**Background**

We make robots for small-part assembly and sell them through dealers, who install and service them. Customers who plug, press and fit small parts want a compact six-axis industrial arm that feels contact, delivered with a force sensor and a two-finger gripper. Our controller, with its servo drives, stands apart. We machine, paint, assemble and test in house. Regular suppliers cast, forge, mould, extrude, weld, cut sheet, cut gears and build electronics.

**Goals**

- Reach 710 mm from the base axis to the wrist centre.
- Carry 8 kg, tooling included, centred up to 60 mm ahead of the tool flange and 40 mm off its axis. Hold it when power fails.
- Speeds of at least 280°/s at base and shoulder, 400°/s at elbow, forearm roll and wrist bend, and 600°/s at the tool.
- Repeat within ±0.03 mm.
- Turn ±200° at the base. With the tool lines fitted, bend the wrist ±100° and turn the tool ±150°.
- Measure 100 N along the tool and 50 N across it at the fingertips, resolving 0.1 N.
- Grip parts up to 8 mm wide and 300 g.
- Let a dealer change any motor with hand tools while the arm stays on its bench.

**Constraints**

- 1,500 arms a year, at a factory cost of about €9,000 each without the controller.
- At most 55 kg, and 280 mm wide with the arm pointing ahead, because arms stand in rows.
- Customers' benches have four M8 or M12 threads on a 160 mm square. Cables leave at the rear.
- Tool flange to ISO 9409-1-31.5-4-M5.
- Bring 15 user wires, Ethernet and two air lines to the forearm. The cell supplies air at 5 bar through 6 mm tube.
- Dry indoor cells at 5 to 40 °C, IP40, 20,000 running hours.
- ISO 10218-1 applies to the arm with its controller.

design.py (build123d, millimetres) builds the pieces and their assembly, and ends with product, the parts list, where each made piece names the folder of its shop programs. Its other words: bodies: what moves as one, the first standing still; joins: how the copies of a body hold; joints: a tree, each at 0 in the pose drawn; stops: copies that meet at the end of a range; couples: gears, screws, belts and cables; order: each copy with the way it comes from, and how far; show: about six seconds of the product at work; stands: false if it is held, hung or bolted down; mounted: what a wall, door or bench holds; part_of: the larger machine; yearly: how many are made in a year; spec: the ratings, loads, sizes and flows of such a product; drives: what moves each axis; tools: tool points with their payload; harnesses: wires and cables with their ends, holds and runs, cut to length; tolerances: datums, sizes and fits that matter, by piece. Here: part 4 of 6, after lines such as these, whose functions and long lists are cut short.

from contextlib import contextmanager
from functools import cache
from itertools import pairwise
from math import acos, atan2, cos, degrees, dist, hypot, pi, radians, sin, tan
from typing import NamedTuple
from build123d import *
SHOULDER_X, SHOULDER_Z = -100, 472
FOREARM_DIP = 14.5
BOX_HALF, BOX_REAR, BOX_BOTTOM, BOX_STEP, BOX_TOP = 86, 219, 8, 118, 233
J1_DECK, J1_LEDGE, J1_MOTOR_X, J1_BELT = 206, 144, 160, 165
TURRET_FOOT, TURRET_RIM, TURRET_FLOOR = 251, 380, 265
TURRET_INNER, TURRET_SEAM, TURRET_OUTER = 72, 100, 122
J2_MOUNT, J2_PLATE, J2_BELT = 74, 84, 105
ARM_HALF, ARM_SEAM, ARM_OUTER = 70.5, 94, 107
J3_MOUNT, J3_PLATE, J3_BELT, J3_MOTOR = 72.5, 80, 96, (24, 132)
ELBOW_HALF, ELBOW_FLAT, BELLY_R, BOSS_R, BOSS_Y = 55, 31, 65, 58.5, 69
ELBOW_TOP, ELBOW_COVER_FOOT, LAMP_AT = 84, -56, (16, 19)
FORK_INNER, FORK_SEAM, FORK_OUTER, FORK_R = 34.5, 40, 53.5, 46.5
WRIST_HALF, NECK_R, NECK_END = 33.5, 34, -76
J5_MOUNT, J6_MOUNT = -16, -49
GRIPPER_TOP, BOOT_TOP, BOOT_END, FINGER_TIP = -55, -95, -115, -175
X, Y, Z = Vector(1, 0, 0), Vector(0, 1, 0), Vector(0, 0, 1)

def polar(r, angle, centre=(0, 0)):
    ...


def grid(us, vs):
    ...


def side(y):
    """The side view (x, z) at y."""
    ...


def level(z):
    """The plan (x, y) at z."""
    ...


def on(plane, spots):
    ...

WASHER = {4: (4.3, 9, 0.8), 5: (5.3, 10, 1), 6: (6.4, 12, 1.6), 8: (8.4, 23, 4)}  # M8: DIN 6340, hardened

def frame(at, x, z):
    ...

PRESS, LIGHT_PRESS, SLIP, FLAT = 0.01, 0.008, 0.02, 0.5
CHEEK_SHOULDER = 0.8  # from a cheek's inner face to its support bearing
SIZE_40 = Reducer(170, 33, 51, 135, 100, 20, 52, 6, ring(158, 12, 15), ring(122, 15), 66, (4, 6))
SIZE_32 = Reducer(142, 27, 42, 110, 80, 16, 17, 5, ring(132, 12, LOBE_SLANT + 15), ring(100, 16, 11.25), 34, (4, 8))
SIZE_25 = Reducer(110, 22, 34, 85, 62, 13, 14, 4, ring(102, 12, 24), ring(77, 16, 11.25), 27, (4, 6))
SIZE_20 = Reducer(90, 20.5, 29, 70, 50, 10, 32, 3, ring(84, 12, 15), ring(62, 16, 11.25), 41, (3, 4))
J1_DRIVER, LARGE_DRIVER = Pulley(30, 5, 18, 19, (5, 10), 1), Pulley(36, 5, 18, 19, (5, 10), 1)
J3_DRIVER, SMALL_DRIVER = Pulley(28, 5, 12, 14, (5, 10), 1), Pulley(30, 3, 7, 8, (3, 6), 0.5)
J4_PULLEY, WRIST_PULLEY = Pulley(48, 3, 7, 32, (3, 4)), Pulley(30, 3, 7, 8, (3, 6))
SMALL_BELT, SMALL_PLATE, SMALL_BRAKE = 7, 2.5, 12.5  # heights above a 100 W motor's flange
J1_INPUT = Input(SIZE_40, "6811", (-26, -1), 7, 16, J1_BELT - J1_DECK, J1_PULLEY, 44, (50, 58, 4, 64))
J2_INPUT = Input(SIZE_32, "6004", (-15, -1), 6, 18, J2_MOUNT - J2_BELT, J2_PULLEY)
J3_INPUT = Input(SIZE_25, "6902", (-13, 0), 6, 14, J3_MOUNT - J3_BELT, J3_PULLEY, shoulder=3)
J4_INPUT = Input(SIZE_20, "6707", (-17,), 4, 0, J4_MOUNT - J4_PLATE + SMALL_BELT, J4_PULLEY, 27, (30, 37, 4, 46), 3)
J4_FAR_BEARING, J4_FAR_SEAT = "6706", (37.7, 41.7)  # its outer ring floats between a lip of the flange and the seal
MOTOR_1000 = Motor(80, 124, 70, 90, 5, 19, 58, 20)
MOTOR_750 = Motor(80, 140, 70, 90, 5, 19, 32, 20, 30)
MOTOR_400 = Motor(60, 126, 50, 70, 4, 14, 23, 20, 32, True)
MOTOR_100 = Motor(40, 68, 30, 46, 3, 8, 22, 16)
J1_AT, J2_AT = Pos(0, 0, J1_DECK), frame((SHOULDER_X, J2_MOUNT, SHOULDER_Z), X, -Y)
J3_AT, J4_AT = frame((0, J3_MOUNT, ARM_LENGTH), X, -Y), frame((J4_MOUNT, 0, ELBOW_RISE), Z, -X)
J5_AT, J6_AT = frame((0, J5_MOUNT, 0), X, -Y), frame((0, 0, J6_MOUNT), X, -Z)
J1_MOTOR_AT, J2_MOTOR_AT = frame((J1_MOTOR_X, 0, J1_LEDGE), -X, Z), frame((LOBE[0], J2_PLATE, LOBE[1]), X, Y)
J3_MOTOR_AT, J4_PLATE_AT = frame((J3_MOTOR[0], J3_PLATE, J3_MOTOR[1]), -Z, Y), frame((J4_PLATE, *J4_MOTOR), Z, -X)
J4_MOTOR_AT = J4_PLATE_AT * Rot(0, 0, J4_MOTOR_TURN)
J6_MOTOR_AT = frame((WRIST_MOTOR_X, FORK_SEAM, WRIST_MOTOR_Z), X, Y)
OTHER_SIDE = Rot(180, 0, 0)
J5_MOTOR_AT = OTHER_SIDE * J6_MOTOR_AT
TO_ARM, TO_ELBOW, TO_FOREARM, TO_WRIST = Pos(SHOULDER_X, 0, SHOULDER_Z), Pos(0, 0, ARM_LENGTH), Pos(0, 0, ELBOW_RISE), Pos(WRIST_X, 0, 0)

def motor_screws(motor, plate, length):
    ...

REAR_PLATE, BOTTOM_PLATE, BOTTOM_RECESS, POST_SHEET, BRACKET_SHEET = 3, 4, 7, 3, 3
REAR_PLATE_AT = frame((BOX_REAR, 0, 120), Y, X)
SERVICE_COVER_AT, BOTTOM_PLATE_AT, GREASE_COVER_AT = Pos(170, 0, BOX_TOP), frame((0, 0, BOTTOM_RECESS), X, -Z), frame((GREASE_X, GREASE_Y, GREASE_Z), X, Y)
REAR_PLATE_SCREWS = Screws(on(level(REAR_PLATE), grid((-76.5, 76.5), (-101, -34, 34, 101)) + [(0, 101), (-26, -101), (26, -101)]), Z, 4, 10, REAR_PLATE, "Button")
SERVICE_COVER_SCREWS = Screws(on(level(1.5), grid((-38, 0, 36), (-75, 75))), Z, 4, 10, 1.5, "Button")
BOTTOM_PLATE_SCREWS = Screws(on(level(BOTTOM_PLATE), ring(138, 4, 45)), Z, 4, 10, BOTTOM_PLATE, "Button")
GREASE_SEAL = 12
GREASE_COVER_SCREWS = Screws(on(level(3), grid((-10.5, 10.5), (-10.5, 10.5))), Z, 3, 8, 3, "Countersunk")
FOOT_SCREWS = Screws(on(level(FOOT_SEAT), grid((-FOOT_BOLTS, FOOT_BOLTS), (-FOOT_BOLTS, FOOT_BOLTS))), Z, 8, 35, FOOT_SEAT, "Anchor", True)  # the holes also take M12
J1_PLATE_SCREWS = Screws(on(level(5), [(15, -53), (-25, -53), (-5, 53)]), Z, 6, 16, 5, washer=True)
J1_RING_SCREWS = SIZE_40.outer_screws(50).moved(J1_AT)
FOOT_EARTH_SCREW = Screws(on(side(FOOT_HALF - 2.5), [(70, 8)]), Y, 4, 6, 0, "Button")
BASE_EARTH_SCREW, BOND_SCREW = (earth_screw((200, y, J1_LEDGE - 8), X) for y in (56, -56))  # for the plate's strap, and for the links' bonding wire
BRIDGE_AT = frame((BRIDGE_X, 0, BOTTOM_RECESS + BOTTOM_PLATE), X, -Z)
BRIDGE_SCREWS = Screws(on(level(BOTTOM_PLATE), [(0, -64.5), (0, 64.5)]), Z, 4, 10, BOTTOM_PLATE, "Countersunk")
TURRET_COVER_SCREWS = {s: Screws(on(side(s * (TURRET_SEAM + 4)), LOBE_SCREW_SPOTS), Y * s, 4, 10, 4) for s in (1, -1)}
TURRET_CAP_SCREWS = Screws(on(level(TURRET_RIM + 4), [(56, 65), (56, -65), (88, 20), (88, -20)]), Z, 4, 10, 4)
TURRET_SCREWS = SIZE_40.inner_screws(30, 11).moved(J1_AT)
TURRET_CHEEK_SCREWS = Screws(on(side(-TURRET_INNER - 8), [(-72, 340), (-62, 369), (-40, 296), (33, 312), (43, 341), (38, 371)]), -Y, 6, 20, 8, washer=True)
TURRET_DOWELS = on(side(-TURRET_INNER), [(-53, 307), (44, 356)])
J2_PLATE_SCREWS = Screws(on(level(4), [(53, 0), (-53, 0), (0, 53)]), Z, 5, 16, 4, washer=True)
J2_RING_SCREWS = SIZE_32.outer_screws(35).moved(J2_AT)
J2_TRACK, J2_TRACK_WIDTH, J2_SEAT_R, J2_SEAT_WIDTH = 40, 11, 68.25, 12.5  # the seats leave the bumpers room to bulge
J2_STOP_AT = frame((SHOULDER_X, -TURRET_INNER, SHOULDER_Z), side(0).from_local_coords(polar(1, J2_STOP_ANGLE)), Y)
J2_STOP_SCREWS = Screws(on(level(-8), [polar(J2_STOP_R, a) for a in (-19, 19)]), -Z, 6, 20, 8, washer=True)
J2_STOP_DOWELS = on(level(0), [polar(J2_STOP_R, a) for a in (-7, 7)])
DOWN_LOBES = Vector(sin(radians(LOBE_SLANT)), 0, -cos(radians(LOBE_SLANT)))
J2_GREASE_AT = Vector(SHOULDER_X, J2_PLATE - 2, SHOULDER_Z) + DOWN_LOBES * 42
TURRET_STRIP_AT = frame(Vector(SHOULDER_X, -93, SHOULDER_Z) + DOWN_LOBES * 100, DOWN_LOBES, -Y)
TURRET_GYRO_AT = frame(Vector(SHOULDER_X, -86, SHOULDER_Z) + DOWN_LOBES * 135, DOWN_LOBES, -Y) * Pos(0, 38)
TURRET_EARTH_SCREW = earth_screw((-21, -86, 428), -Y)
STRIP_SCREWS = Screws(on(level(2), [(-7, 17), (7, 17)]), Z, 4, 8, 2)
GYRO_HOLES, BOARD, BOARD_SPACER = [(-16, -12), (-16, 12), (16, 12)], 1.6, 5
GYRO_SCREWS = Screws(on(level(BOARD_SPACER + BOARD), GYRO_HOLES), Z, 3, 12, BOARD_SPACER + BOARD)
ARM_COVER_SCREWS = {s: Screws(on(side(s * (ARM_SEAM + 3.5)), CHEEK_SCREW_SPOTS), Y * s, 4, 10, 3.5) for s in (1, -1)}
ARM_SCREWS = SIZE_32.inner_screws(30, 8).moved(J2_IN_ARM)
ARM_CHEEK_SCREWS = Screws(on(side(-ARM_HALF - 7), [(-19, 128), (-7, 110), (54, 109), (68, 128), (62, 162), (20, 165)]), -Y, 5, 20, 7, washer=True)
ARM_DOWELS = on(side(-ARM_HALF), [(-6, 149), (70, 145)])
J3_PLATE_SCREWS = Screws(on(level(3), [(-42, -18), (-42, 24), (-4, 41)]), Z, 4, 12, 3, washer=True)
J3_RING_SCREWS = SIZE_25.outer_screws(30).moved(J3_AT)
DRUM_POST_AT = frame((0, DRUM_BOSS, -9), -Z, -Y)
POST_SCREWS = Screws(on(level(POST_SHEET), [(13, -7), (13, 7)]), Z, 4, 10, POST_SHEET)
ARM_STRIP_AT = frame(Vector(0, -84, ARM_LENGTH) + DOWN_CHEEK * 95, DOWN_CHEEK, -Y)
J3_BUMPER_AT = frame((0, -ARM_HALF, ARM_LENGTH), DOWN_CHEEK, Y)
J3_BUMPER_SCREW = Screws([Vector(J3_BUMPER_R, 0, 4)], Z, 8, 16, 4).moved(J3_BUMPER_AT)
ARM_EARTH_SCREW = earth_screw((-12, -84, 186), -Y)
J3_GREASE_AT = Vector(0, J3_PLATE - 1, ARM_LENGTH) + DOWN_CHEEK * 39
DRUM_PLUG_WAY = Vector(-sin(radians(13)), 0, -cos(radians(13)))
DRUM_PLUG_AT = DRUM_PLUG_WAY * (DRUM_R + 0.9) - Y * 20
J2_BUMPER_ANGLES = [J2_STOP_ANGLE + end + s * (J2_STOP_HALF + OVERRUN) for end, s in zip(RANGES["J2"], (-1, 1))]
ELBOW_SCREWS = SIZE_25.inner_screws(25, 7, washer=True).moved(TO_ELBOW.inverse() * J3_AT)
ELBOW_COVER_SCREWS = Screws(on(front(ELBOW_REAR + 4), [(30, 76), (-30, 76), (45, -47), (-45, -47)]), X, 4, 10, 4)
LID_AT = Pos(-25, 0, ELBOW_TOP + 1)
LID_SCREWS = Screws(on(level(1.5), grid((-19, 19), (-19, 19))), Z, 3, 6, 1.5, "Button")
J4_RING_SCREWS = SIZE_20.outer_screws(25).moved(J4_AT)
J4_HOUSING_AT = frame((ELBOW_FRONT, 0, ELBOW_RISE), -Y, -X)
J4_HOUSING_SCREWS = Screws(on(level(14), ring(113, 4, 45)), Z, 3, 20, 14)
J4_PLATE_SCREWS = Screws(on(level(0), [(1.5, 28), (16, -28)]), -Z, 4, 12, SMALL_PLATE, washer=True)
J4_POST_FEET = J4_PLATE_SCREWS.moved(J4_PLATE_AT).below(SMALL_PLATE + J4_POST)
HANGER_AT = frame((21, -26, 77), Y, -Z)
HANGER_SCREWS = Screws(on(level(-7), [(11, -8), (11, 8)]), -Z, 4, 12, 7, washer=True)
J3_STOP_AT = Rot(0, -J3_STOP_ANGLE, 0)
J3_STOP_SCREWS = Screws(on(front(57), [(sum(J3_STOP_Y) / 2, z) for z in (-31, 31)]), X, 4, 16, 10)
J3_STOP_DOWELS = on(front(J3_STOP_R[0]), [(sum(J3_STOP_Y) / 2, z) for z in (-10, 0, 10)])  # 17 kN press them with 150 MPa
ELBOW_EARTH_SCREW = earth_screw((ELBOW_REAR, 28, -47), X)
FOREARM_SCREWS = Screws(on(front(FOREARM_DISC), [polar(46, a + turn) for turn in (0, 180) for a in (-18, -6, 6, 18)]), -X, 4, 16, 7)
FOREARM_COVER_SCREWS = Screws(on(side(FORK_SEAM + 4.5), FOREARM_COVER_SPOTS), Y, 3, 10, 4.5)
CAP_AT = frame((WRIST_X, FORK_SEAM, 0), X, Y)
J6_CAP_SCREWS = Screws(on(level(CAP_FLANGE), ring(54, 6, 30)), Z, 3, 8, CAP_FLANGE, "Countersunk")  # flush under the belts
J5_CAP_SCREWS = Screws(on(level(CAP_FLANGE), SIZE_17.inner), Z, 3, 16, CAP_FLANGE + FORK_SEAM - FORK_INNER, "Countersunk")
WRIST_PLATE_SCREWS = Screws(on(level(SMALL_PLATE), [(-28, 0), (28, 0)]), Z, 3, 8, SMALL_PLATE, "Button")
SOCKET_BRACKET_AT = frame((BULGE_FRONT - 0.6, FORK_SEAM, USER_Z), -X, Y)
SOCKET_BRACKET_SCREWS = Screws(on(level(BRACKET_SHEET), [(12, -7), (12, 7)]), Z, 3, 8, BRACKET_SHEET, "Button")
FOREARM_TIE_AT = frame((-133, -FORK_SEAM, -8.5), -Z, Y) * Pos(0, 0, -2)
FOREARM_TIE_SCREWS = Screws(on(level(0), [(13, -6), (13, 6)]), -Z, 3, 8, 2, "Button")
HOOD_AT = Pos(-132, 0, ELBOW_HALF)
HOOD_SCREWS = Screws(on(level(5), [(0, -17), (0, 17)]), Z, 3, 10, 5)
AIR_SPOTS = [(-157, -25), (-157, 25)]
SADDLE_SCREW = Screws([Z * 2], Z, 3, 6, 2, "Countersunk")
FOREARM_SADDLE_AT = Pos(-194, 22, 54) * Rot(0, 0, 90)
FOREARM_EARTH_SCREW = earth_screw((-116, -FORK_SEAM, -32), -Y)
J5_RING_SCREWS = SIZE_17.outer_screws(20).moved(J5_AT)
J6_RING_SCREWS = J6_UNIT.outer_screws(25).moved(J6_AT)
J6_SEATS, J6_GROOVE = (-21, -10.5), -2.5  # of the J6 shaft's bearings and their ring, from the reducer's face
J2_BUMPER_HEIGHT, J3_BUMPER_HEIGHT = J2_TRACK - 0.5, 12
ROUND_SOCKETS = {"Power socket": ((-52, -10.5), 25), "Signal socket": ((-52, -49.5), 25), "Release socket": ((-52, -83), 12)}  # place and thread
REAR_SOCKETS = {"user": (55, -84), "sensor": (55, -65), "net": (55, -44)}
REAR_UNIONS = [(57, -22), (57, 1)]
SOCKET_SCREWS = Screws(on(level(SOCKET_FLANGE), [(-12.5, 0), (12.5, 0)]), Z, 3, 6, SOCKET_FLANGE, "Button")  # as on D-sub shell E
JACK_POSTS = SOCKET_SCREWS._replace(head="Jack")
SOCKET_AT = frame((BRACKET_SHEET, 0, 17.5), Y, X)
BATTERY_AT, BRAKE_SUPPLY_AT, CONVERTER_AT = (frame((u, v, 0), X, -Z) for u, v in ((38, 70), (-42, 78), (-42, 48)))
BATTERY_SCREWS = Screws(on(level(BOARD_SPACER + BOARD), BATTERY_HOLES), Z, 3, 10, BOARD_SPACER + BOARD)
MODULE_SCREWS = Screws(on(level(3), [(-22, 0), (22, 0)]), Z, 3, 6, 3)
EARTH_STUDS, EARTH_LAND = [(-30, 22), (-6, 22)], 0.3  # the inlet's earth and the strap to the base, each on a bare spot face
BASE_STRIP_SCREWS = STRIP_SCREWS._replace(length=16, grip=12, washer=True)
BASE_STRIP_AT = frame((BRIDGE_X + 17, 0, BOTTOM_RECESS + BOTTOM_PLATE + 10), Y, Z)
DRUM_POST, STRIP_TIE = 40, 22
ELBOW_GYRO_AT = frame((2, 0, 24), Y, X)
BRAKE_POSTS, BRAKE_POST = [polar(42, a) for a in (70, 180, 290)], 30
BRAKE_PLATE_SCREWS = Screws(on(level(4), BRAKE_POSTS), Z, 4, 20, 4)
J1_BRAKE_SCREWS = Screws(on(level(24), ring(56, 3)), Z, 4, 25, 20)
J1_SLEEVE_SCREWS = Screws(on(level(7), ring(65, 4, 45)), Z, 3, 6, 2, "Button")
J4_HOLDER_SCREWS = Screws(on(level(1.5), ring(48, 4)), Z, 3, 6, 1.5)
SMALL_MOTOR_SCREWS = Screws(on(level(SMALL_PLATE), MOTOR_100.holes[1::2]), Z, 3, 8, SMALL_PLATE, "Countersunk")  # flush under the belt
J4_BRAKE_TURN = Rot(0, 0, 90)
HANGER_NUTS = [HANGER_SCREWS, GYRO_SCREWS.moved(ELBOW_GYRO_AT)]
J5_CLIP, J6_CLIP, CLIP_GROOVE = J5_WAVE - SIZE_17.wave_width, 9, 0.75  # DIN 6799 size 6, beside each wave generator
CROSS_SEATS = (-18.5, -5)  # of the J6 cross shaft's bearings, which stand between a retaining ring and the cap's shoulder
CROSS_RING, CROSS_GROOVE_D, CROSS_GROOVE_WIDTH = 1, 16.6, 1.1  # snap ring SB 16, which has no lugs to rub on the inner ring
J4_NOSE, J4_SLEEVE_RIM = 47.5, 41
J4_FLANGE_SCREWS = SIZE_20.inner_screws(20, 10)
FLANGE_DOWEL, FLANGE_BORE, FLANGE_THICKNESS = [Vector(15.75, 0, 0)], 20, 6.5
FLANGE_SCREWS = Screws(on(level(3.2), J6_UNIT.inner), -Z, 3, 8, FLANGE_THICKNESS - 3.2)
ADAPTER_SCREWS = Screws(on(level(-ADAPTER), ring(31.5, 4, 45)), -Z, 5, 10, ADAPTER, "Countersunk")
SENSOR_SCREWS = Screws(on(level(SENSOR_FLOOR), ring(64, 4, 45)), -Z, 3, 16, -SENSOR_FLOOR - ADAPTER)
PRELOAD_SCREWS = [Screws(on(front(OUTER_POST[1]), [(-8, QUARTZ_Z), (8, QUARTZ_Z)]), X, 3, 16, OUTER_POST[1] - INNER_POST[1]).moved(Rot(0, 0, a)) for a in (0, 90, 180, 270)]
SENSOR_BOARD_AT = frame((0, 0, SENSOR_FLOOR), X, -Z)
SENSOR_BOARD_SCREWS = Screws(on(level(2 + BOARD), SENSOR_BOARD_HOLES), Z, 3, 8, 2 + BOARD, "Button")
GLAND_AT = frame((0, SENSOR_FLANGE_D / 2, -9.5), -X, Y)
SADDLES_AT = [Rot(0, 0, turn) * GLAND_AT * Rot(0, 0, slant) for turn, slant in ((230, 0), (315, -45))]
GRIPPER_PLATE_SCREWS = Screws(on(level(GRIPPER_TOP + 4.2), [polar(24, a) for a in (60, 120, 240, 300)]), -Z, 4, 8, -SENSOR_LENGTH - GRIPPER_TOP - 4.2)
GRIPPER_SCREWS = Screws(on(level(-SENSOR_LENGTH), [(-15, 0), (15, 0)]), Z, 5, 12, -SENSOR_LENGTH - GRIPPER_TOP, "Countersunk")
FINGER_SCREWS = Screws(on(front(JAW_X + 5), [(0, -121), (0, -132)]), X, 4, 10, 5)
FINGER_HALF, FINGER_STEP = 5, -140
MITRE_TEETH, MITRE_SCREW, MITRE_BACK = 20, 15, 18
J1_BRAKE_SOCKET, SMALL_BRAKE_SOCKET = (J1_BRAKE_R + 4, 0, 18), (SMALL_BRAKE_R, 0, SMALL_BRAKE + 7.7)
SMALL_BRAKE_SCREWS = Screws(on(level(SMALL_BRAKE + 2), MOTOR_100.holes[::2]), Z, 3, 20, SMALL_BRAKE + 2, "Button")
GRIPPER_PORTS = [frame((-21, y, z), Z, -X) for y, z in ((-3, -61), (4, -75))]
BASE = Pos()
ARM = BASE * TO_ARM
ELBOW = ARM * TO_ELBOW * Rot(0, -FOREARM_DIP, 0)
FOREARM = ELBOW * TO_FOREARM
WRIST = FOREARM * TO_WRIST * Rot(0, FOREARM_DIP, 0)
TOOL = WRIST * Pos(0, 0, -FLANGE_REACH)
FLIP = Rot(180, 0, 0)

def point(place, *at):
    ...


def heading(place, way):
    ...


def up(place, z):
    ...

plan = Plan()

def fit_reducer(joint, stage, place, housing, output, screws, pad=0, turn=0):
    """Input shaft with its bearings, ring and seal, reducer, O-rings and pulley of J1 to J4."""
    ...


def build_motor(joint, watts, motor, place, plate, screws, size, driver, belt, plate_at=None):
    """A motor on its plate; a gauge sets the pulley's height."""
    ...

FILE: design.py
def belt_span(motor, axis):
    """From a motor's shaft to the axis that it drives, in the motor's frame."""
    x, y, _ = (motor.inverse() * axis).position
    return Vector(x, y, 0)


def fit_belt(name, motor, height, axis):
    plan.steps.append({"put": [plan.copy(name, motor * frame((0, 0, height), belt_span(motor, axis), Z))], "in_place": "threaded"})


def fit_small_brake(joint, place, turn=Pos()):
    plan.several("Spacer 3x10", place * turn, SMALL_BRAKE_SCREWS.below(SMALL_BRAKE_SCREWS.grip - SMALL_PLATE), Z, 20)
    plan.step([plan.copy("Small brake", place * turn), plan.copy("Small brake disc", place, f"{joint} rotor")], place, Z * 20)
    plan.screw(SMALL_BRAKE_SCREWS, place * turn)


def fit_board(name, place, screws):
    spacer = round(screws.grip - BOARD)
    plan.several(f"Spacer 3x{spacer}", place, screws.below(screws.grip), Z, 20)
    plan.put(name, up(place, spacer), Z * 30)
    plan.screw(screws, place)


def fit_outlet_seal(joint, stage, place, housing):
    plan.joins.append([plan.put(f"{joint} outlet seal", up(place, stage.outlet[3]) * FLIP, -Z * 20), housing, "press"])


def fit_mitre_gear(place, body):
    plan.put("Mitre gear", place, -Z * 20, body=body)
    plan.several("Set screw M3x4", place, [Vector(7 - FLAT, 0, MITRE_SCREW)], X, 12, body)


def fit_pad(under, at, along, way):
    """A soft pad where the harness is tied to steel."""
    plan.joins.append([plan.put("Chafe pad", plan.place(under) * frame(at, along, way), Z * 5), under, "glue"])


def fit_screwed(name, place, screws, *moves):
    plan.put(name, place, *(moves or [screws.way * 40]))
    plan.screw(screws, place)


# Base and J1, on a stand that leaves the underside open
plan.body = "base"
plan.put("Base", BASE)
TIE_MOUNTS = {"left tie": frame((80, -57, 68), Z, Y), "right tie": frame((80, 57, 68), Z, -Y), "brake tie": frame((150, 6 - BOX_HALF, 180), X, Y)}
for mount_at in TIE_MOUNTS.values():
    mount = plan.copy("Tie mount", mount_at)
    plan.step([mount], BASE, Plane(mount_at).z_dir * 16, X * 150)
    plan.joins.append([mount, "Base-1", "glue"])
fit_reducer("J1", J1_INPUT, J1_AT, "Base-1", "turret", SIZE_40.outer_screws(J1_RING_SCREWS.length))
J1_BRAKE_AT = up(J1_MOTOR_AT, 5 + BRAKE_POST)
with plan.aside("J1 motor unit", BASE, Z * 6, X * 130):
    build_motor("J1", 1000, MOTOR_1000, J1_MOTOR_AT, "J1 motor plate", motor_screws(MOTOR_1000, 5, 12), "J1", J1_DRIVER, J1_BELT - J1_LEDGE)
    plan.several("Brake post", J1_MOTOR_AT, on(level(5), BRAKE_POSTS), Z, 20)
fit_belt("J1 belt", J1_MOTOR_AT, J1_BELT - J1_LEDGE, J1_AT)
plan.screw(J1_PLATE_SCREWS, J1_MOTOR_AT)
fit_screwed("J1 brake plate", J1_BRAKE_AT, BRAKE_PLATE_SCREWS, Z * 25, -X * 110)
plan.unit({"J1 brake": "base", "J1 brake disc": "J1 rotor"}, J1_BRAKE_AT, Z * 20, -X * 9, Z * 40)
plan.screw(J1_BRAKE_SCREWS, J1_BRAKE_AT)
plan.several("Set screw M6x6", GREASE_COVER_AT, [-Z], Z, 15)
plan.put(f"O-ring {GREASE_SEAL}", up(GREASE_COVER_AT, -0.4), Z * 15)
fit_screwed("Grease cover", GREASE_COVER_AT, GREASE_COVER_SCREWS)
with plan.aside("cable bridge", BASE, -Z * 100):
    plan.put("Cable bridge", BRIDGE_AT)
    plan.several("Spacer 4x10", BASE_STRIP_AT, BASE_STRIP_SCREWS.below(BASE_STRIP_SCREWS.grip), Z, 20)
    fit_screwed("Cable strip", BASE_STRIP_AT, BASE_STRIP_SCREWS)
    for tie_x in (STRIP_TIE, -STRIP_TIE):
        fit_pad("Cable strip-1", (tie_x, 0, 2), X, Z)
plan.screw(BRIDGE_SCREWS, BRIDGE_AT)

# Turret and J2
plan.body = "turret"
plan.put("Turret", BASE, Z * 40)
FLOOR_AT = Pos(0, 0, TURRET_FLOOR)
plan.put("J1 sleeve holder", FLOOR_AT, Z * 300)
plan.screw(TURRET_SCREWS, BASE)
fit_outlet_seal("J1", J1_INPUT, J1_AT, "J1 sleeve holder-1")
fit_screwed("J1 sleeve", FLOOR_AT, J1_SLEEVE_SCREWS, Z * 300)
fit_reducer("J2", J2_INPUT, J2_AT, "Turret-1", "upper arm", SIZE_32.outer_screws(J2_RING_SCREWS.length))
plan.several("Set screw M6x6", BASE, [J2_GREASE_AT], Y, 40)
with plan.aside("J2 motor unit", BASE, Y * 170):
    build_motor("J2", 750, MOTOR_750, J2_MOTOR_AT, "J2 motor plate", motor_screws(MOTOR_750, 4, 10), "Large", LARGE_DRIVER, J2_BELT - J2_PLATE)
plan.screw(J2_PLATE_SCREWS, J2_MOTOR_AT)
fit_belt("J2 belt", J2_MOTOR_AT, J2_BELT - J2_PLATE, J2_AT)

# Upper arm and J3
plan.body = "upper arm"
fit_screwed("Upper arm", ARM, ARM_SCREWS, -Y * 55, Z * 200)
with plan.aside("drum post", ARM * DRUM_POST_AT, Z * 100):
    plan.put("Drum cable post", ARM * DRUM_POST_AT)
    fit_pad("Drum cable post-1", (0, 0, DRUM_POST - 8), Z, -X)
plan.screw(POST_SCREWS, ARM * DRUM_POST_AT)
DRUM_BEARING_AT = ARM * frame((0, CHEEK_SHOULDER - TURRET_INNER, 0), X, Y)
plan.put("Large wave washer", up(DRUM_BEARING_AT, 13), -Z * 30)  # wave washers are drawn as flat rings of their fitted height
for bumper_angle, bumper_up in zip(J2_BUMPER_ANGLES, (Y, -Y)):
    bumper = plan.copy("J2 bumper", ARM * frame((0, J2_TRACK - J2_BUMPER_HEIGHT / 2 - ARM_HALF, 0), side(0).from_local_coords(polar(1, bumper_angle)), bumper_up))
    plan.step([bumper], ARM, -Y * 45)
    plan.joins.append([bumper, "Upper arm-1", "glue"])
plan.several("Set screw M8x6", ARM, [DRUM_PLUG_AT - DRUM_PLUG_WAY * 0.5], DRUM_PLUG_WAY, 9)  # a blanking plug
plan.body = "turret"
plan.dowels(6, 12, BASE, TURRET_DOWELS, -Y, 7, "Turret-1")
with plan.aside("turret cheek", BASE, -Y * 50):
    plan.put("Turret cheek", BASE)
    plan.bearing("6818", DRUM_BEARING_AT, Z * 30, ("turret", "Turret cheek-1"), ("upper arm",))  # pressed on by its inner ring; the outer ring slides into the drum
    plan.dowels(6, 12, J2_STOP_AT, J2_STOP_DOWELS, Z, 6, "Turret cheek-1")
    fit_screwed("J2 stop", J2_STOP_AT, J2_STOP_SCREWS, Z * 30)
plan.screw(TURRET_CHEEK_SCREWS, BASE)
fit_board("Gyro board", TURRET_GYRO_AT, GYRO_SCREWS)
fit_screwed("Cable strip", TURRET_STRIP_AT, STRIP_SCREWS)
for tie_x in (STRIP_TIE, -STRIP_TIE):
    fit_pad("Cable strip-2", (tie_x, 0, 2), X, Z)
plan.body = "upper arm"
fit_reducer("J3", J3_INPUT, ARM * J3_AT, "Upper arm-1", "elbow", SIZE_25.outer_screws(J3_RING_SCREWS.length), pad=2, turn=FOREARM_DIP)
plan.several("Set screw M6x6", ARM, [J3_GREASE_AT], Y, 40)
with plan.aside("J3 motor unit", ARM, Y * 150):
    build_motor("J3", 400, MOTOR_400, ARM * J3_MOTOR_AT, "J3 motor plate", motor_screws(MOTOR_400, 3, 10), "J3", J3_DRIVER, J3_BELT - J3_PLATE)
plan.screw(J3_PLATE_SCREWS, ARM * J3_MOTOR_AT)
fit_belt("J3 belt", ARM * J3_MOTOR_AT, J3_BELT - J3_PLATE, ARM * J3_AT)

# Elbow and J4
plan.body = "elbow"
fit_screwed("Elbow", ELBOW, ELBOW_SCREWS, -Y * 50, Z * 150)
ELBOW_BEARING_AT = ELBOW * frame((0, CHEEK_SHOULDER - ARM_HALF, 0), X, Y)
plan.put("Wave washer", up(ELBOW_BEARING_AT, 10), -Z * 30)
plan.dowels(6, 14, ELBOW * J3_STOP_AT, J3_STOP_DOWELS, X, 7, "Elbow-1")
fit_screwed("J3 stop", ELBOW * J3_STOP_AT, J3_STOP_SCREWS, X * 30)
plan.body = "upper arm"
plan.dowels(6, 12, ARM, ARM_DOWELS, -Y, 7, "Upper arm-1")
with plan.aside("arm cheek", ARM, -Y * 50):
    plan.put("Arm cheek", ARM)
    plan.bearing("6814", ELBOW_BEARING_AT, Z * 30, ("upper arm", "Arm cheek-1"), ("elbow",))
    plan.several("Spacer 8x4", ARM, J3_BUMPER_SCREW.below(J3_BUMPER_SCREW.grip), Y, 20)
    stop_head = plan.screw(J3_BUMPER_SCREW, ARM)
    bumper = plan.put("J3 bumper", ARM * J3_BUMPER_AT, Z * 20)
    plan.joins += [[bumper, *stop_head, "press"], [bumper, "Arm cheek-1", "glue"]]
plan.screw(ARM_CHEEK_SCREWS, ARM)
fit_screwed("Cable strip", ARM * ARM_STRIP_AT, STRIP_SCREWS)
fit_pad("Cable strip-3", (STRIP_TIE, 0, 2), X, Z)
plan.body = "elbow"
fit_reducer("J4", J4_INPUT, ELBOW * J4_AT, "Elbow-1", "forearm", SIZE_20.outer_screws(J4_RING_SCREWS.length))
fit_screwed("J4 housing", ELBOW * J4_HOUSING_AT, J4_HOUSING_SCREWS)
plan.several("Motor post", ELBOW, J4_POST_FEET, X, 130)
with plan.aside("J4 motor unit", ELBOW, X * 120):
    build_motor("J4", 100, MOTOR_100, ELBOW * J4_MOTOR_AT, "J4 motor plate", SMALL_MOTOR_SCREWS.moved(J4_BRAKE_TURN), "Small", SMALL_DRIVER, SMALL_BELT, ELBOW * J4_PLATE_AT)
    fit_belt("J4 belt", ELBOW * J4_MOTOR_AT, SMALL_BELT, ELBOW * J4_AT)
    fit_small_brake("J4", ELBOW * J4_MOTOR_AT, J4_BRAKE_TURN)
plan.screw(J4_PLATE_SCREWS, ELBOW * J4_PLATE_AT)
plan.body = "forearm"
fit_screwed("J4 flange", ELBOW * J4_AT, J4_FLANGE_SCREWS)
plan.bearing(J4_FAR_BEARING, up(ELBOW * J4_AT, J4_FAR_SEAT[0]), Z * 30, ("J4 input", "J4 shaft-1"), ("forearm",))
fit_outlet_seal("J4", J4_INPUT, ELBOW * J4_AT, "J4 flange-1")
plan.put("J4 sleeve", ELBOW * J4_AT, Z * 100)
fit_screwed("J4 sleeve holder", up(ELBOW * J4_AT, J4_NOSE), J4_HOLDER_SCREWS)
plan.body = "elbow"
with plan.aside("hanger", ELBOW, -Z * 9, X * 70):
    plan.put("Elbow hanger", ELBOW * HANGER_AT)
    for held in HANGER_NUTS:
        plan.joins += [[nut, "Elbow hanger-1", "press"] for nut in plan.several(f"Clinch nut M{held.size}", ELBOW * HANGER_AT, held.below(held.grip + 2), -held.way, 8)]
    fit_pad("Elbow hanger-1", (0, 32, 25), Y, -X)
    fit_board("Gyro board", ELBOW * HANGER_AT * ELBOW_GYRO_AT, GYRO_SCREWS._replace(length=10))
plan.screw(HANGER_SCREWS, ELBOW * HANGER_AT)
plan.put("Lamp", ELBOW * Pos(*LAMP_AT, ELBOW_TOP), Z * 25)

# Forearm, wrist, J5 and J6
plan.body = "forearm"
fit_screwed("Forearm", FOREARM, FOREARM_SCREWS)
plan.body = "wrist"
with plan.aside("wrist", FOREARM, -X * 130):
    plan.put("Wrist housing", WRIST)
    with plan.aside("J6 shaft", WRIST, -Z * 80):
        plan.put("J6 shaft", WRIST * J6_AT, body="J6 input")
        for seat, outward in zip(J6_SEATS, (-Z, Z)):
            plan.bearing("628", up(WRIST * J6_AT, seat), outward * 40, ("J6 input", "J6 shaft-1"), ("wrist", "Wrist housing-1"))
        fit_mitre_gear(up(WRIST * J6_AT, J6_MOUNT), "J6 input")
    plan.put("Retaining ring 24", up(WRIST * J6_AT, J6_GROOVE), Z * 40)
    for stacked, height in (("Spacer 8x4.5", J6_GROOVE), ("J6 wave generator", 0)):
        plan.put(stacked, up(WRIST * J6_AT, height), Z * 40, body="J6 input")
    plan.put("E-clip", up(WRIST * J6_AT, J6_CLIP), -X * 12, Z * 30, body="J6 input")
    plan.unit({"J6 reducer case": "wrist", "J6 reducer output": "flange"}, WRIST * J6_AT, Z * 40)
    plan.screw(J6_RING_SCREWS, WRIST)
    plan.bearing("6806", WRIST * frame((0, WRIST_HALF, 0), X, -Y), -Z * 20, ("forearm",), ("wrist", "Wrist housing-1"))
    LEVEL_J5 = FOREARM * TO_WRIST * J5_AT
    plan.step([plan.copy("J5 flexspline", WRIST * J5_AT), plan.copy("J5 circular spline", LEVEL_J5, "forearm")], WRIST, -Y * 30)
    plan.screw(J5_RING_SCREWS, WRIST)
plan.body = "forearm"
LEFT_CAP, RIGHT_CAP = FOREARM * OTHER_SIDE * CAP_AT, FOREARM * CAP_AT
with plan.aside("J5 cap", LEFT_CAP, Z * 40):
    plan.put("J5 shaft", LEFT_CAP, body="J5 input")
    plan.bearing("688", up(LEFT_CAP, -5), Z * 30, ("J5 input", "J5 shaft-1"), ("forearm", "J5 bearing cap-1"))
    plan.put("J5 wave generator", LEVEL_J5, -Z * 30, body="J5 input")
    plan.put("E-clip", up(LEFT_CAP, J5_CLIP) * FLIP, -X * 30, body="J5 input")
    plan.bearing("686", up(WRIST * J5_AT, 1), -Z * 20, ("J5 input", "J5 shaft-1"), ("wrist",))  # it floats in the wrist
    plan.put("J5 bearing cap", LEFT_CAP, Z * 30)
plan.screw(J5_CAP_SCREWS, LEFT_CAP)
CROSS_SHAFT = WRIST * frame((0, FORK_SEAM, 0), X, Y) * Rot(0, 0, 180 / MITRE_TEETH)
with plan.aside("J6 cap", RIGHT_CAP, Z * 50):
    plan.put("J6 cross shaft", CROSS_SHAFT, body="J6 cross shaft")
    for seat, outward in zip(CROSS_SEATS, (-Z, Z)):
        plan.bearing("688", up(RIGHT_CAP, seat), outward * 30, ("J6 cross shaft", "J6 cross shaft-1"), ("forearm", "J6 bearing cap-1"))
    plan.put("J6 bearing cap", RIGHT_CAP, Z * 40)
    plan.put("Retaining ring 16", up(RIGHT_CAP, CROSS_SEATS[0] - CROSS_RING), -Z * 30)
    fit_mitre_gear(up(CROSS_SHAFT, -FORK_SEAM), "J6 cross shaft")
plan.screw(J6_CAP_SCREWS, RIGHT_CAP)

for wrist_joint, turn, shaft_at, shaft_body in (("J5", OTHER_SIDE, LEFT_CAP, "J5 input"), ("J6", Pos(), CROSS_SHAFT, "J6 cross shaft")):
    motor_at = FOREARM * turn * J6_MOTOR_AT
    with plan.aside(f"{wrist_joint} pulley", shaft_at, Z * 20):
        plan.put("Wrist pulley", up(shaft_at, SMALL_BELT), body=shaft_body)
        plan.set_screws(WRIST_PULLEY.screw, WRIST_PULLEY.bore, up(shaft_at, SMALL_BELT), shaft_body)
    with plan.aside(f"{wrist_joint} motor unit", motor_at, Z * 80):
        build_motor(wrist_joint, 100, MOTOR_100, motor_at, "Wrist motor plate", SMALL_MOTOR_SCREWS, "Small", SMALL_DRIVER, SMALL_BELT)
    plan.screw(WRIST_PLATE_SCREWS, motor_at)
    fit_belt("Wrist belt", motor_at, SMALL_BELT, shaft_at)
    fit_small_brake(wrist_joint, motor_at)
for turn, holder, socket, fixings in ((OTHER_SIDE, "Socket bracket", "D-sub socket", JACK_POSTS), (Pos(), "Jack bracket", "RJ45 socket", SOCKET_SCREWS)):
    fit_screwed(holder, FOREARM * turn * SOCKET_BRACKET_AT, SOCKET_BRACKET_SCREWS)
    fit_screwed(socket, FOREARM * turn * SOCKET_BRACKET_AT * SOCKET_AT, fixings, Z * 14, Y * 30)
with plan.aside("tie plate", FOREARM * FOREARM_TIE_AT, -Z * 60):
    plan.put("Forearm tie plate", FOREARM * FOREARM_TIE_AT)
    fit_pad("Forearm tie plate-1", (0, -10, 42), Y, -X)
plan.screw(FOREARM_TIE_SCREWS, FOREARM * FOREARM_TIE_AT)
for air_spot in AIR_SPOTS:
    plan.put("Air elbow", FOREARM * Pos(*air_spot, ELBOW_HALF), Z * 25)
fit_screwed("Tie saddle", FOREARM * FOREARM_SADDLE_AT, SADDLE_SCREW)
plan.put("Network socket", FOREARM * HOOD_AT, Z * 20)
fit_screwed("Socket hood", FOREARM * HOOD_AT, HOOD_SCREWS)

# Earth screws. The harness follows them, through the open rear, top and underside.
EARTH_SCREWS = {"base": (BOND_SCREW, BASE), "turret": (TURRET_EARTH_SCREW, BASE), "upper arm": (ARM_EARTH_SCREW, ARM), "elbow": (ELBOW_EARTH_SCREW, ELBOW), "forearm": (FOREARM_EARTH_SCREW, FOREARM)}
EARTH_COPIES = {}
for plan.body, link_earth in EARTH_SCREWS.items():
    EARTH_COPIES[plan.body], = plan.screw(*link_earth)
plan.body = "base"
STRAP_SCREW, = plan.screw(BASE_EARTH_SCREW, BASE)

# Connector plate, wired and tested on the bench. Two loops of the harness bring its plugs out through the rear opening.
with plan.aside("connector plate", REAR_PLATE_AT, Z * 50):
    plan.put("Connector plate", REAR_PLATE_AT)
    plan.joins += [[stud, "Connector plate-1", "press"] for stud in plan.several("Earth stud", REAR_PLATE_AT, on(level(REAR_PLATE), EARTH_STUDS), -Z, -15)]
    for fitting, (hole, size) in [*ROUND_SOCKETS.items(), *[("Air union", (hole, 12)) for hole in REAR_UNIONS]]:
        plan.put(fitting, REAR_PLATE_AT * Pos(*hole, REAR_PLATE), Z * 25)
        plan.several("Union nut" if size == 12 else "Socket nut", REAR_PLATE_AT, [(*hole, 0)], -Z, 25)
    for use, hole in REAR_SOCKETS.items():
        socket, fixings = ("D-sub socket", JACK_POSTS) if use == "user" else ("RJ45 socket", SOCKET_SCREWS)
        fit_screwed(socket, REAR_PLATE_AT * Pos(*hole, REAR_PLATE), fixings)
    fit_board("Battery board", REAR_PLATE_AT * BATTERY_AT, BATTERY_SCREWS)
    fit_screwed("Brake supply", REAR_PLATE_AT * BRAKE_SUPPLY_AT, MODULE_SCREWS)
    for stacked, height in (("Earth washer", EARTH_LAND), ("Earth nut", EARTH_LAND - WASHER[4][2])):
        plan.several(stacked, REAR_PLATE_AT, on(level(height), EARTH_STUDS), -Z, 15)
    fit_screwed("Converter", REAR_PLATE_AT * CONVERTER_AT, MODULE_SCREWS)
plan.screw(REAR_PLATE_SCREWS, REAR_PLATE_AT)

# Covers, once the harness is in
fit_screwed("Bottom plate", BOTTOM_PLATE_AT, BOTTOM_PLATE_SCREWS)
for corner in FOOT_SCREWS.points:
    plan.screw(FOOT_SCREWS._replace(points=[corner]), BASE, Y * corner.Y)
plan.screw(FOOT_EARTH_SCREW, BASE)
fit_screwed("Service cover", SERVICE_COVER_AT, SERVICE_COVER_SCREWS)
plan.body = "turret"
fit_screwed("Turret cap", BASE, TURRET_CAP_SCREWS, X * 2 + Z * 12, X * 200)
LOBE_LINE = frame((SHOULDER_X, 0, SHOULDER_Z), DOWN_LOBES, Y)
for turn in (Pos(), LOBE_LINE * FLIP * LOBE_LINE.inverse()):
    fit_screwed("Turret cover", turn, TURRET_COVER_SCREWS[1])
plan.body = "upper arm"
fit_screwed("Right arm cover", ARM, ARM_COVER_SCREWS[1])
fit_screwed("Left arm cover", ARM, ARM_COVER_SCREWS[-1])
plan.body = "elbow"
fit_screwed("Elbow cover", ELBOW, ELBOW_COVER_SCREWS)
fit_screwed("Elbow lid", ELBOW * LID_AT, LID_SCREWS)
plan.body = "forearm"
for turn in (Pos(), OTHER_SIDE):
    fit_screwed("Forearm cover", FOREARM * turn, FOREARM_COVER_SCREWS)
SENSOR_SOCKET = FOREARM * SOCKET_BRACKET_AT * SOCKET_AT
plan.joins.append([plan.put("Sensor plug", SENSOR_SOCKET, Z * 12.5, Y * 30), "RJ45 socket-1", "press"])  # it is held by its latch, which is not drawn

# Tool flange, force sensor and gripper
plan.body = "flange"
with plan.aside("tool flange", TOOL, -Z * 40):  # the dowel is pressed in on the bench, so that its force does not go through the reducer
    plan.put("Tool flange", TOOL)
    plan.dowels(5, 14, TOOL, FLANGE_DOWEL, -Z, 6, "Tool flange-1")
plan.screw(FLANGE_SCREWS, TOOL)
fit_screwed("Sensor adapter", TOOL, ADAPTER_SCREWS)
with plan.aside("force sensor", TOOL, -Z * 30):
    plan.put("Sensor base", TOOL)
    plan.put("Sensor gland", TOOL * GLAND_AT, Z * 15)
    fit_board("Sensor board", TOOL * SENSOR_BOARD_AT, SENSOR_BOARD_SCREWS)
    for quarter in range(4):  # glue keeps the packages in place until the posts clamp them
        plan.joins.append([plan.put("Quartz package", TOOL * Rot(0, 0, 90 * quarter), X * 25), "Sensor base-1", "glue"])
    plan.put("Sensor plate", TOOL, -Z * 30)
    for quarter in range(4):
        plan.joins.append([plan.put("Quartz shim", TOOL * Rot(0, 0, 90 * quarter), Y * 40), "Sensor plate-1", "glue"])
    for preload in PRELOAD_SCREWS:
        plan.screw(preload, TOOL)
    plan.put("Sensor O-ring", up(TOOL, -40.5), -Z * 15)
    plan.joins.append([plan.put("Sensor sleeve", TOOL, -Z * 45), "Sensor base-1", "press"])
plan.screw(SENSOR_SCREWS, TOOL)
plan.joins += [[plug, "Sensor plate-1", "press"] for plug in plan.several("Hole plug", TOOL, SENSOR_SCREWS.below(-28), -Z, 12)]
JAWS = {"rear jaw": TOOL, "front jaw": TOOL * Rot(0, 0, 180)}
with plan.aside("gripper", TOOL, -Z * 30):
    plan.step([plan.copy("Gripper body", TOOL), plan.copy("Gripper boot", TOOL), *[plan.copy("Gripper jaw", place, jaw) for jaw, place in JAWS.items()]], TOOL)
    fit_screwed("Gripper plate", TOOL, GRIPPER_SCREWS)
plan.screw(GRIPPER_PLATE_SCREWS, TOOL)
for port in GRIPPER_PORTS:
    plan.put("Air fitting", TOOL * port, Z * 20)
for saddle_at in SADDLES_AT:
    fit_screwed("Tie saddle", TOOL * saddle_at, SADDLE_SCREW)
for plan.body, jaw_at in JAWS.items():
    with plan.aside(f"{plan.body} finger", jaw_at, X * 30):
        finger = plan.put("Finger", jaw_at)
        plan.joins.append([plan.put("Finger pad", jaw_at * frame((0, 0, (FINGER_STEP + FINGER_TIP) / 2), Z, X), -Z * 10), finger, "glue"])
    plan.screw(FINGER_SCREWS, jaw_at)


def copies(name, piece):
    return [place * piece for place in plan.places[name]]


# ---------------------------------------------------------------- Wiring
# The controller holds the six servo amplifiers with their overload trips, the mains breaker, the fused supplies and the stop circuit.
# A stop opens the amplifiers' contactors and drops the brakes. The inlet's earth goes to a stud of its own, and a strap bonds the base;
# from there an AWG16 wire runs unbroken through a ring on turret, upper arm, elbow and forearm, 0.05 ohm in all.
#   200 V three-phase, amplifiers, power socket, which carries nothing else: J1 5 A, J2 4.2 A, J3 2.6 A, J4 to J6 0.9 A, each with its earth
#   24 V 2.5 A, signal socket: the lamp, and the brake supply for six brakes, which the controller or the release socket switches to 0 V
#   5 V 0.7 A, signal socket: six encoders, each with an RS-485 pair; the battery board feeds each by two wires of its own, also when unplugged
#   24 V 0.1 A, signal socket: the converter, whose 5 V feed both gyro boards, each on an RS-485 pair of its own
#   Through to the forearm: 15 user wires, Ethernet, the force sensor's cable (5 V 0.1 A and RS-485) and two air tubes
# Every screen's drain wire has a contact of its own in each plug pair, and is earthed at the controller.
# The arm's harness is made and tested on the bench, and ends in plugs, rings and push-in fittings; those of the forearm pass the J4 sleeve.
# It holds no thick jacketed cable: fine wires and miniature pairs lie loose and greased in a braid, which keeps them off the sleeves and trunnions.
# Its air tubes are 4 mm, which bear 500 degrees of twist a metre. It has a free loop at each of J1 to J4, and is tied with the joint at mid-travel.

AXES = {  # motor, its copy and place, phase wire, amps, brake, amps
    "J1": (MOTOR_1000, "1000 W-1", J1_MOTOR_AT, 18, 5, "J1 brake-1", 0.42), "J2": (MOTOR_750, "750 W-1", J2_MOTOR_AT, 20, 4.2, "Brake 750 W-1", 0.42),
    "J3": (MOTOR_400, "400 W-1", ARM * J3_MOTOR_AT, 22, 2.6, "Brake 400 W-1", 0.36), "J4": (MOTOR_100, "100 W-1", ELBOW * J4_MOTOR_AT, 26, 0.9, "Small brake-1", 0.21),
    "J5": (MOTOR_100, "100 W-2", FOREARM * J5_MOTOR_AT, 26, 0.9, "Small brake-2", 0.21), "J6": (MOTOR_100, "100 W-3", FOREARM * J6_MOTOR_AT, 26, 0.9, "Small brake-3", 0.21),
}
LABELLED = {"keyed": "by label"}
FIVE_VOLTS = (("+5V", "red"), ("GND", "black"))
FORCE_NETS = (*FIVE_VOLTS, ("FORCE_A", "green"), ("FORCE_B", "yellow"))


def end(copy, by, place, at, out, row=Y, **words):
    return {"on": copy, "by": by, "at": point(place, *at), "out": heading(place, out), "row": heading(place, row), **words}


def contacts(copy, place, z, columns, rows, pitch):
    spots = grid(*[[pitch * (k - (count - 1) / 2) for k in range(count)] for count in (columns, rows)])
    return end(copy, "solder", place, (0, 0, z), -Z, pins={str(k): point(place, u, v, z) for k, (u, v) in enumerate(spots, 1)})


def hold(place, at, along, tie=None):
    return {**({"tie": tie} if tie else {}), "at": point(place, *at), "along": heading(place, Vector(along).normalized())}


def run(start, length, finish, *ways, **words):
    """ways: a frame, then the points in it where the fitter leads the run."""
    via = [start, length, *[point(ways[0], *at) for at in ways[1:]], finish]
    return {"via": via, **words} if words else via


def wire(net, start, finish, gauge, colour, amps):
    return [net, start, finish, f"AWG{gauge} PTFE 600 V {colour}", amps]


def screened(start, finish, nets, start_pins, finish_pins):
    """One or two twisted 100 ohm pairs; the last pin at each end takes the screen's drain wire."""
    colours = ["red", "black", "blue", "violet"][-len(nets):] + ["grey"]
    return {"kind": f"{len(nets)}x0.05 screened miniature FEP robot cable", "d": 2.1 if nets[2:] else 1.8, "from": start, "to": finish,
            "cores": [[net, str(a), str(b), colour, 0.1] for net, a, b, colour in zip([*nets, "SCREEN"], start_pins, finish_pins, colours)]}


def bus(name):
    return ["+5V", "GND", f"{name}_A", f"{name}_B"]


def pins(first, count):
    return range(first, first + count)


def phases(joint, start, finish, start_pin=1, finish_pin=1):
    gauge, amps = AXES[joint][3:5]
    lines = ((f"{joint}_U", "red", amps), (f"{joint}_V", "white", amps), (f"{joint}_W", "black", amps), ("PE", "green-yellow", 0))
    return [wire(net, f"{start}.{start_pin + k}", f"{finish}.{finish_pin + k}", gauge, colour, load) for k, (net, colour, load) in enumerate(lines)]


def brake_wires(joint, plus, minus, finish):
    return [wire("BRAKE+", plus, f"{finish}.1", 28, "yellow", AXES[joint][-1]), wire(f"{joint}_BRAKE", minus, f"{finish}.2", 28, "grey", AXES[joint][-1])]


def backup_wires(plus, minus, finish):
    return [wire("VBAT", plus, f"{finish}.5", 30, "orange", 0.01), wire("GND", minus, f"{finish}.6", 30, "brown", 0.01)]


def lamp_wires(start, pin, finish):
    return [wire("LAMP+", f"{start}.{pin}", f"{finish}.1", 30, "orange", 0.02), wire("0V", f"{start}.{pin + 1}", f"{finish}.2", 30, "blue", 0.02)]


def user_wires(start, finish):
    return [wire(f"USER{k}", f"{start}.{k}", f"{finish}.{k}", 28, "white", 0.5) for k in pins(1, 15)]


def user_cables(start, finish, jacks=False):
    """Ethernet and the force sensor's cable, from plugs to plugs, or to RJ45 jacks whose shell is pin 9."""
    ethernet = [screened(f"net {start}", f"net {finish}", [f"LAN{pin}" for pin in pair], pins(3 * n + 1, 3), (*pair, 9) if jacks else pins(3 * n + 1, 3))
                for n, pair in enumerate(((1, 2), (3, 6), (4, 5), (7, 8)))]
    return [*ethernet, screened(f"sensor {start}", f"sensor {finish}", bus("FORCE"), pins(1, 5), (1, 2, 4, 5, 9) if jacks else pins(1, 5))]


def axis_ends():
    ends = {}
    for joint, (motor, copy, place, _, _, brake, _) in AXES.items():
        ends[f"{joint} motor"] = end(f"Motor {copy}", "Micro-Fit 2x2", place, motor.socket("power"), X, **LABELLED)
        ends[f"{joint} encoder"] = end(f"Encoder {copy}", "JST GH 7", place, motor.socket("encoder"), X, **LABELLED)
        ends[f"{joint} brake"] = end(brake, "JST PH 2", plan.place(brake), motor.socket("brake") if motor.brake else J1_BRAKE_SOCKET if joint == "J1" else SMALL_BRAKE_SOCKET, X, **LABELLED)
    return ends


ENCODER_PINS = (1, 2, 3, 4, 7)
PLUG_PAIRS = {  # housing, body, frame, place, the way the arm's harness leaves it, row; each lies right behind a cover
    "power": ("Micro-Fit 2x12", "base", BASE, (168, -58, 108), -X, Z), "encoders": ("DF11 2x15", "base", BASE, (158, -56, 69), -X, Z),
    "control": ("DF11 2x12", "base", BASE, (166, -60, 34), -X, Z), "user in": ("DF11 2x8", "base", BASE, (168, 58, 36), -X, Z),
    "sensor in": ("DF11 2x3", "base", BASE, (168, 58, 56), -X, Z), "net in": ("DF11 2x6", "base", BASE, (168, 58, 76), -X, Z),
    "J3 motor": ("Micro-Fit 2x2", "upper arm", ARM, (64, -94, 150), Z, Y), "J3 brake": ("JST SM 2", "upper arm", ARM, (53, -94, 154), Z, Y),
    "J3 encoder": ("DF11 2x4", "upper arm", ARM, (42, -94, 146), Z, Y),
    "J4 brake": ("JST SM 2", "elbow", ELBOW, (34, 19, -24), X, Y), "lamp": ("DF11 2x2", "elbow", ELBOW, (52, 19, 69), X, Y),
    "user out": ("DF11 2x8", "forearm", FOREARM, (-156, -54, 22), X, Z), "sensor out": ("DF11 2x3", "forearm", FOREARM, (-158, 55, -25), X, Z),
    "net out": ("DF11 2x6", "forearm", FOREARM, (-124, 50, 10), -Z, X),
}
# The control plug's first pin for each of these
GYRO_BUS, GYRO_SUPPLY, BATTERY_LINES, BRAKE_LINES, BRAKE_FEED, LAMP_LINES = 1, 7, 11, 14, 20, 22


def plugs(names, mates=None):
    """Halves of plug pairs: those of the arm's harness, with the lead that they mate, or else the lead's."""
    ends = {}
    for name in names:
        housing, body, place, at, out, row = PLUG_PAIRS[name]
        ends[name] = {"by": housing, "at": point(place, *at), "out": heading(place, out if mates else -out), "row": heading(place, row), "body": body,
                      "mates": f"{mates or 'Arm'}.{name}", **LABELLED}
    return ends


def bond_ring(body, out):
    screw, place = EARTH_SCREWS[body]
    return end(EARTH_COPIES[body], "ring M4", place, screw.points[0], Vector(out).normalized(), screw.way, mm2=2.63)  # its barrel is for two wires


def rear(hole):
    return REAR_PLATE_AT * Pos(*hole, REAR_PLATE)


def earth_ring(stud):
    return end(f"Earth stud-{stud}", "ring M4", REAR_PLATE_AT, (*EARTH_STUDS[stud - 1], 0), -Y, -Z)


def round_contacts(socket, columns, rows, pitch, keyed):
    return {**contacts(f"{socket}-1", rear(ROUND_SOCKETS[socket][0]), -9, columns, rows, pitch), "keyed": keyed}


USER_SOCKET = FOREARM * OTHER_SIDE * SOCKET_BRACKET_AT * SOCKET_AT
SIDES = (("left", -1), ("right", 1))
PLATE_LOOM = {
    "name": "Plate loom", "after": "Converter-1",
    "ends": {
        "inlet": round_contacts("Power socket", 5, 5, 3.8, "pins in a 28 mm mouth with three keys"), "signal": round_contacts("Signal socket", 8, 7, 2.2, "sockets in a 25 mm mouth with five keys"),
        "release": round_contacts("Release socket", 3, 3, 2.3, "the only M12"), "user socket": contacts("D-sub socket-2", rear(REAR_SOCKETS["user"]), -10, 5, 3, 2.3),
        "sensor socket": contacts("RJ45 socket-2", rear(REAR_SOCKETS["sensor"]), -10, 3, 3, 2.3), "net socket": contacts("RJ45 socket-3", rear(REAR_SOCKETS["net"]), -10, 3, 3, 2.3),
        "brake supply": end("Brake supply-1", "solder", REAR_PLATE_AT * BRAKE_SUPPLY_AT, (-11, 0, 11), Z), "converter": end("Converter-1", "solder", REAR_PLATE_AT * CONVERTER_AT, (-11, 0, 11), Z),
        "earth": earth_ring(1), **plugs(("power", "encoders", "control", "user in", "sensor in", "net in")),
    },
    "holds": {"fan": hold(rear(ROUND_SOCKETS["Signal socket"][0]), (0, 0, -32), Z), "modules": hold(BASE, (206, -67, 150), Z)},
    "runs": [
        run("inlet", 38, "power"), run("earth", 62, "inlet", BASE, (213, -30, 110), (205, -38, 98), (198, -50, 102)),
        run("signal", 22, "fan"), run("fan", 29, "encoders"), run("fan", 48, "control"), run("release", 46, "fan", BASE, (200, -55, 46)),
        run("brake supply", 70, "modules", BASE, (194, -58, 194), (198, -67, 178)), run("converter", 45, "modules", BASE, (196, -56, 168), (198, -65, 164)),
        run("modules", 95, "fan", BASE, (207, -68, 125), (206, -68, 90), cover="ties"),
        *[run(f"{use} socket", 41, f"{use} in") for use in REAR_SOCKETS],
    ],
    "wires": [
        *[line for n, joint in enumerate(AXES) for line in phases(joint, "inlet", "power", 4 * n + 1, 4 * n + 1)], wire("PE", "inlet.25", "earth.1", 18, "green-yellow", 0),
        *[wire(f"{joint}_BRAKE", f"signal.{42 + n}", to, 28, "grey", AXES[joint][-1]) for n, joint in enumerate(AXES) for to in (f"control.{BRAKE_LINES + n}", f"release.{n + 1}")],
        *[wire(net, f"signal.{37 + k}", f"control.{BATTERY_LINES + k}", 28, colour, 0.01) for k, (net, colour) in enumerate((("+5V", "red"), ("GND", "black"), ("VCELL", "white")))],
        wire("+24V", "signal.40", "converter.1", 26, "red", 0.1), wire("GND", "signal.41", "converter.2", 26, "black", 0.1),
        *[wire(net, f"converter.{3 + k}", f"control.{GYRO_SUPPLY + 2 * n + k}", 30, colour, 0.1) for n in (0, 1) for k, (net, colour) in enumerate(FIVE_VOLTS)],
        wire("+24V", "signal.48", "brake supply.1", 22, "red", 2), wire("0V", "signal.49", "brake supply.2", 22, "blue", 0.1),
        *[wire("BRAKE+", "brake supply.3", f"control.{pin}", 24, "yellow", 0.95) for pin in pins(BRAKE_FEED, 2)],
        wire("+24V", "brake supply.1", "release.7", 26, "red", 0.5), wire("0V", "brake supply.2", "release.8", 26, "blue", 0.5),
        wire("LAMP+", "signal.50", f"control.{LAMP_LINES}", 30, "orange", 0.02), wire("0V", "signal.51", f"control.{LAMP_LINES + 1}", 30, "blue", 0.02),
        *user_wires("user socket", "user in"),
    ],
    "cables": [
        *[screened("signal", "encoders", bus(joint), *[pins(5 * n + 1, 5)] * 2) for n, joint in enumerate(AXES)],
        *[screened("signal", "control", [f"GYRO{n + 1}_{line}" for line in "AB"], pins(31 + 3 * n, 3), pins(GYRO_BUS + 3 * n, 3)) for n in (0, 1)],
        *user_cables("in", "socket", jacks=True),
    ],
}
# The J3 motor's leads are drawn out through the neck's window as the motor goes in, and are plugged in the open, under the left cover.
J3_LEADS = {
    "name": "J3 motor leads", "after": "Cable strip-3",
    "ends": {**{f"{which} outlet": end(f"{unit} 400 W-1", "lead", ARM * J3_MOTOR_AT, MOTOR_400.outlet(which), -Z, pitch=0.7) for which, unit in (("power", "Motor"), ("brake", "Brake"), ("encoder", "Encoder"))},
             **plugs(("J3 motor", "J3 brake", "J3 encoder"))},
    "runs": [run("power outlet", 150, "J3 motor", ARM, (33, -45, 96), (36, -66, 106), (44, -90, 112), (60, -94, 126), cover="sleeve"),
             run("brake outlet", 115, "J3 brake", ARM, (30, -48, 99), (35, -66, 114), (42, -88, 120), cover="twisted"),
             run("encoder outlet", 80, "J3 encoder", ARM, (30, -58, 112), (34, -76, 124), (40, -91, 130))],
    "wires": [*phases("J3", "J3 motor", "power outlet"), *brake_wires("J3", "J3 brake.1", "J3 brake.2", "brake outlet"), *backup_wires("J3 encoder.5", "J3 encoder.6", "encoder outlet")],
    "cables": [screened("J3 encoder", "encoder outlet", bus("J3"), ENCODER_PINS, ENCODER_PINS)],
}
BRAKE_LEAD = {
    "name": "J4 brake lead", "after": "Small brake-1",
    "ends": {"brake": axis_ends()["J4 brake"], **plugs(["J4 brake"])},
    "runs": [run("brake", 78, "J4 brake", ELBOW, (-40, 19, -28), (-22, 19, -35), (4, 19, -28))],
    "wires": brake_wires("J4", "J4 brake.1", "J4 brake.2", "brake"),
}
LAMP_LEAD = {
    "name": "Lamp lead", "after": "Lamp-1",
    "ends": {"led": end("Lamp-1", "lead", ELBOW, (*LAMP_AT, ELBOW_TOP - 10), -Z, pitch=3), **plugs(["lamp"])},
    "runs": [run("led", 45, "lamp", ELBOW, (22, 19, 62), (34, 19, 65))],
    "wires": lamp_wires("lamp", 1, "led"),
}
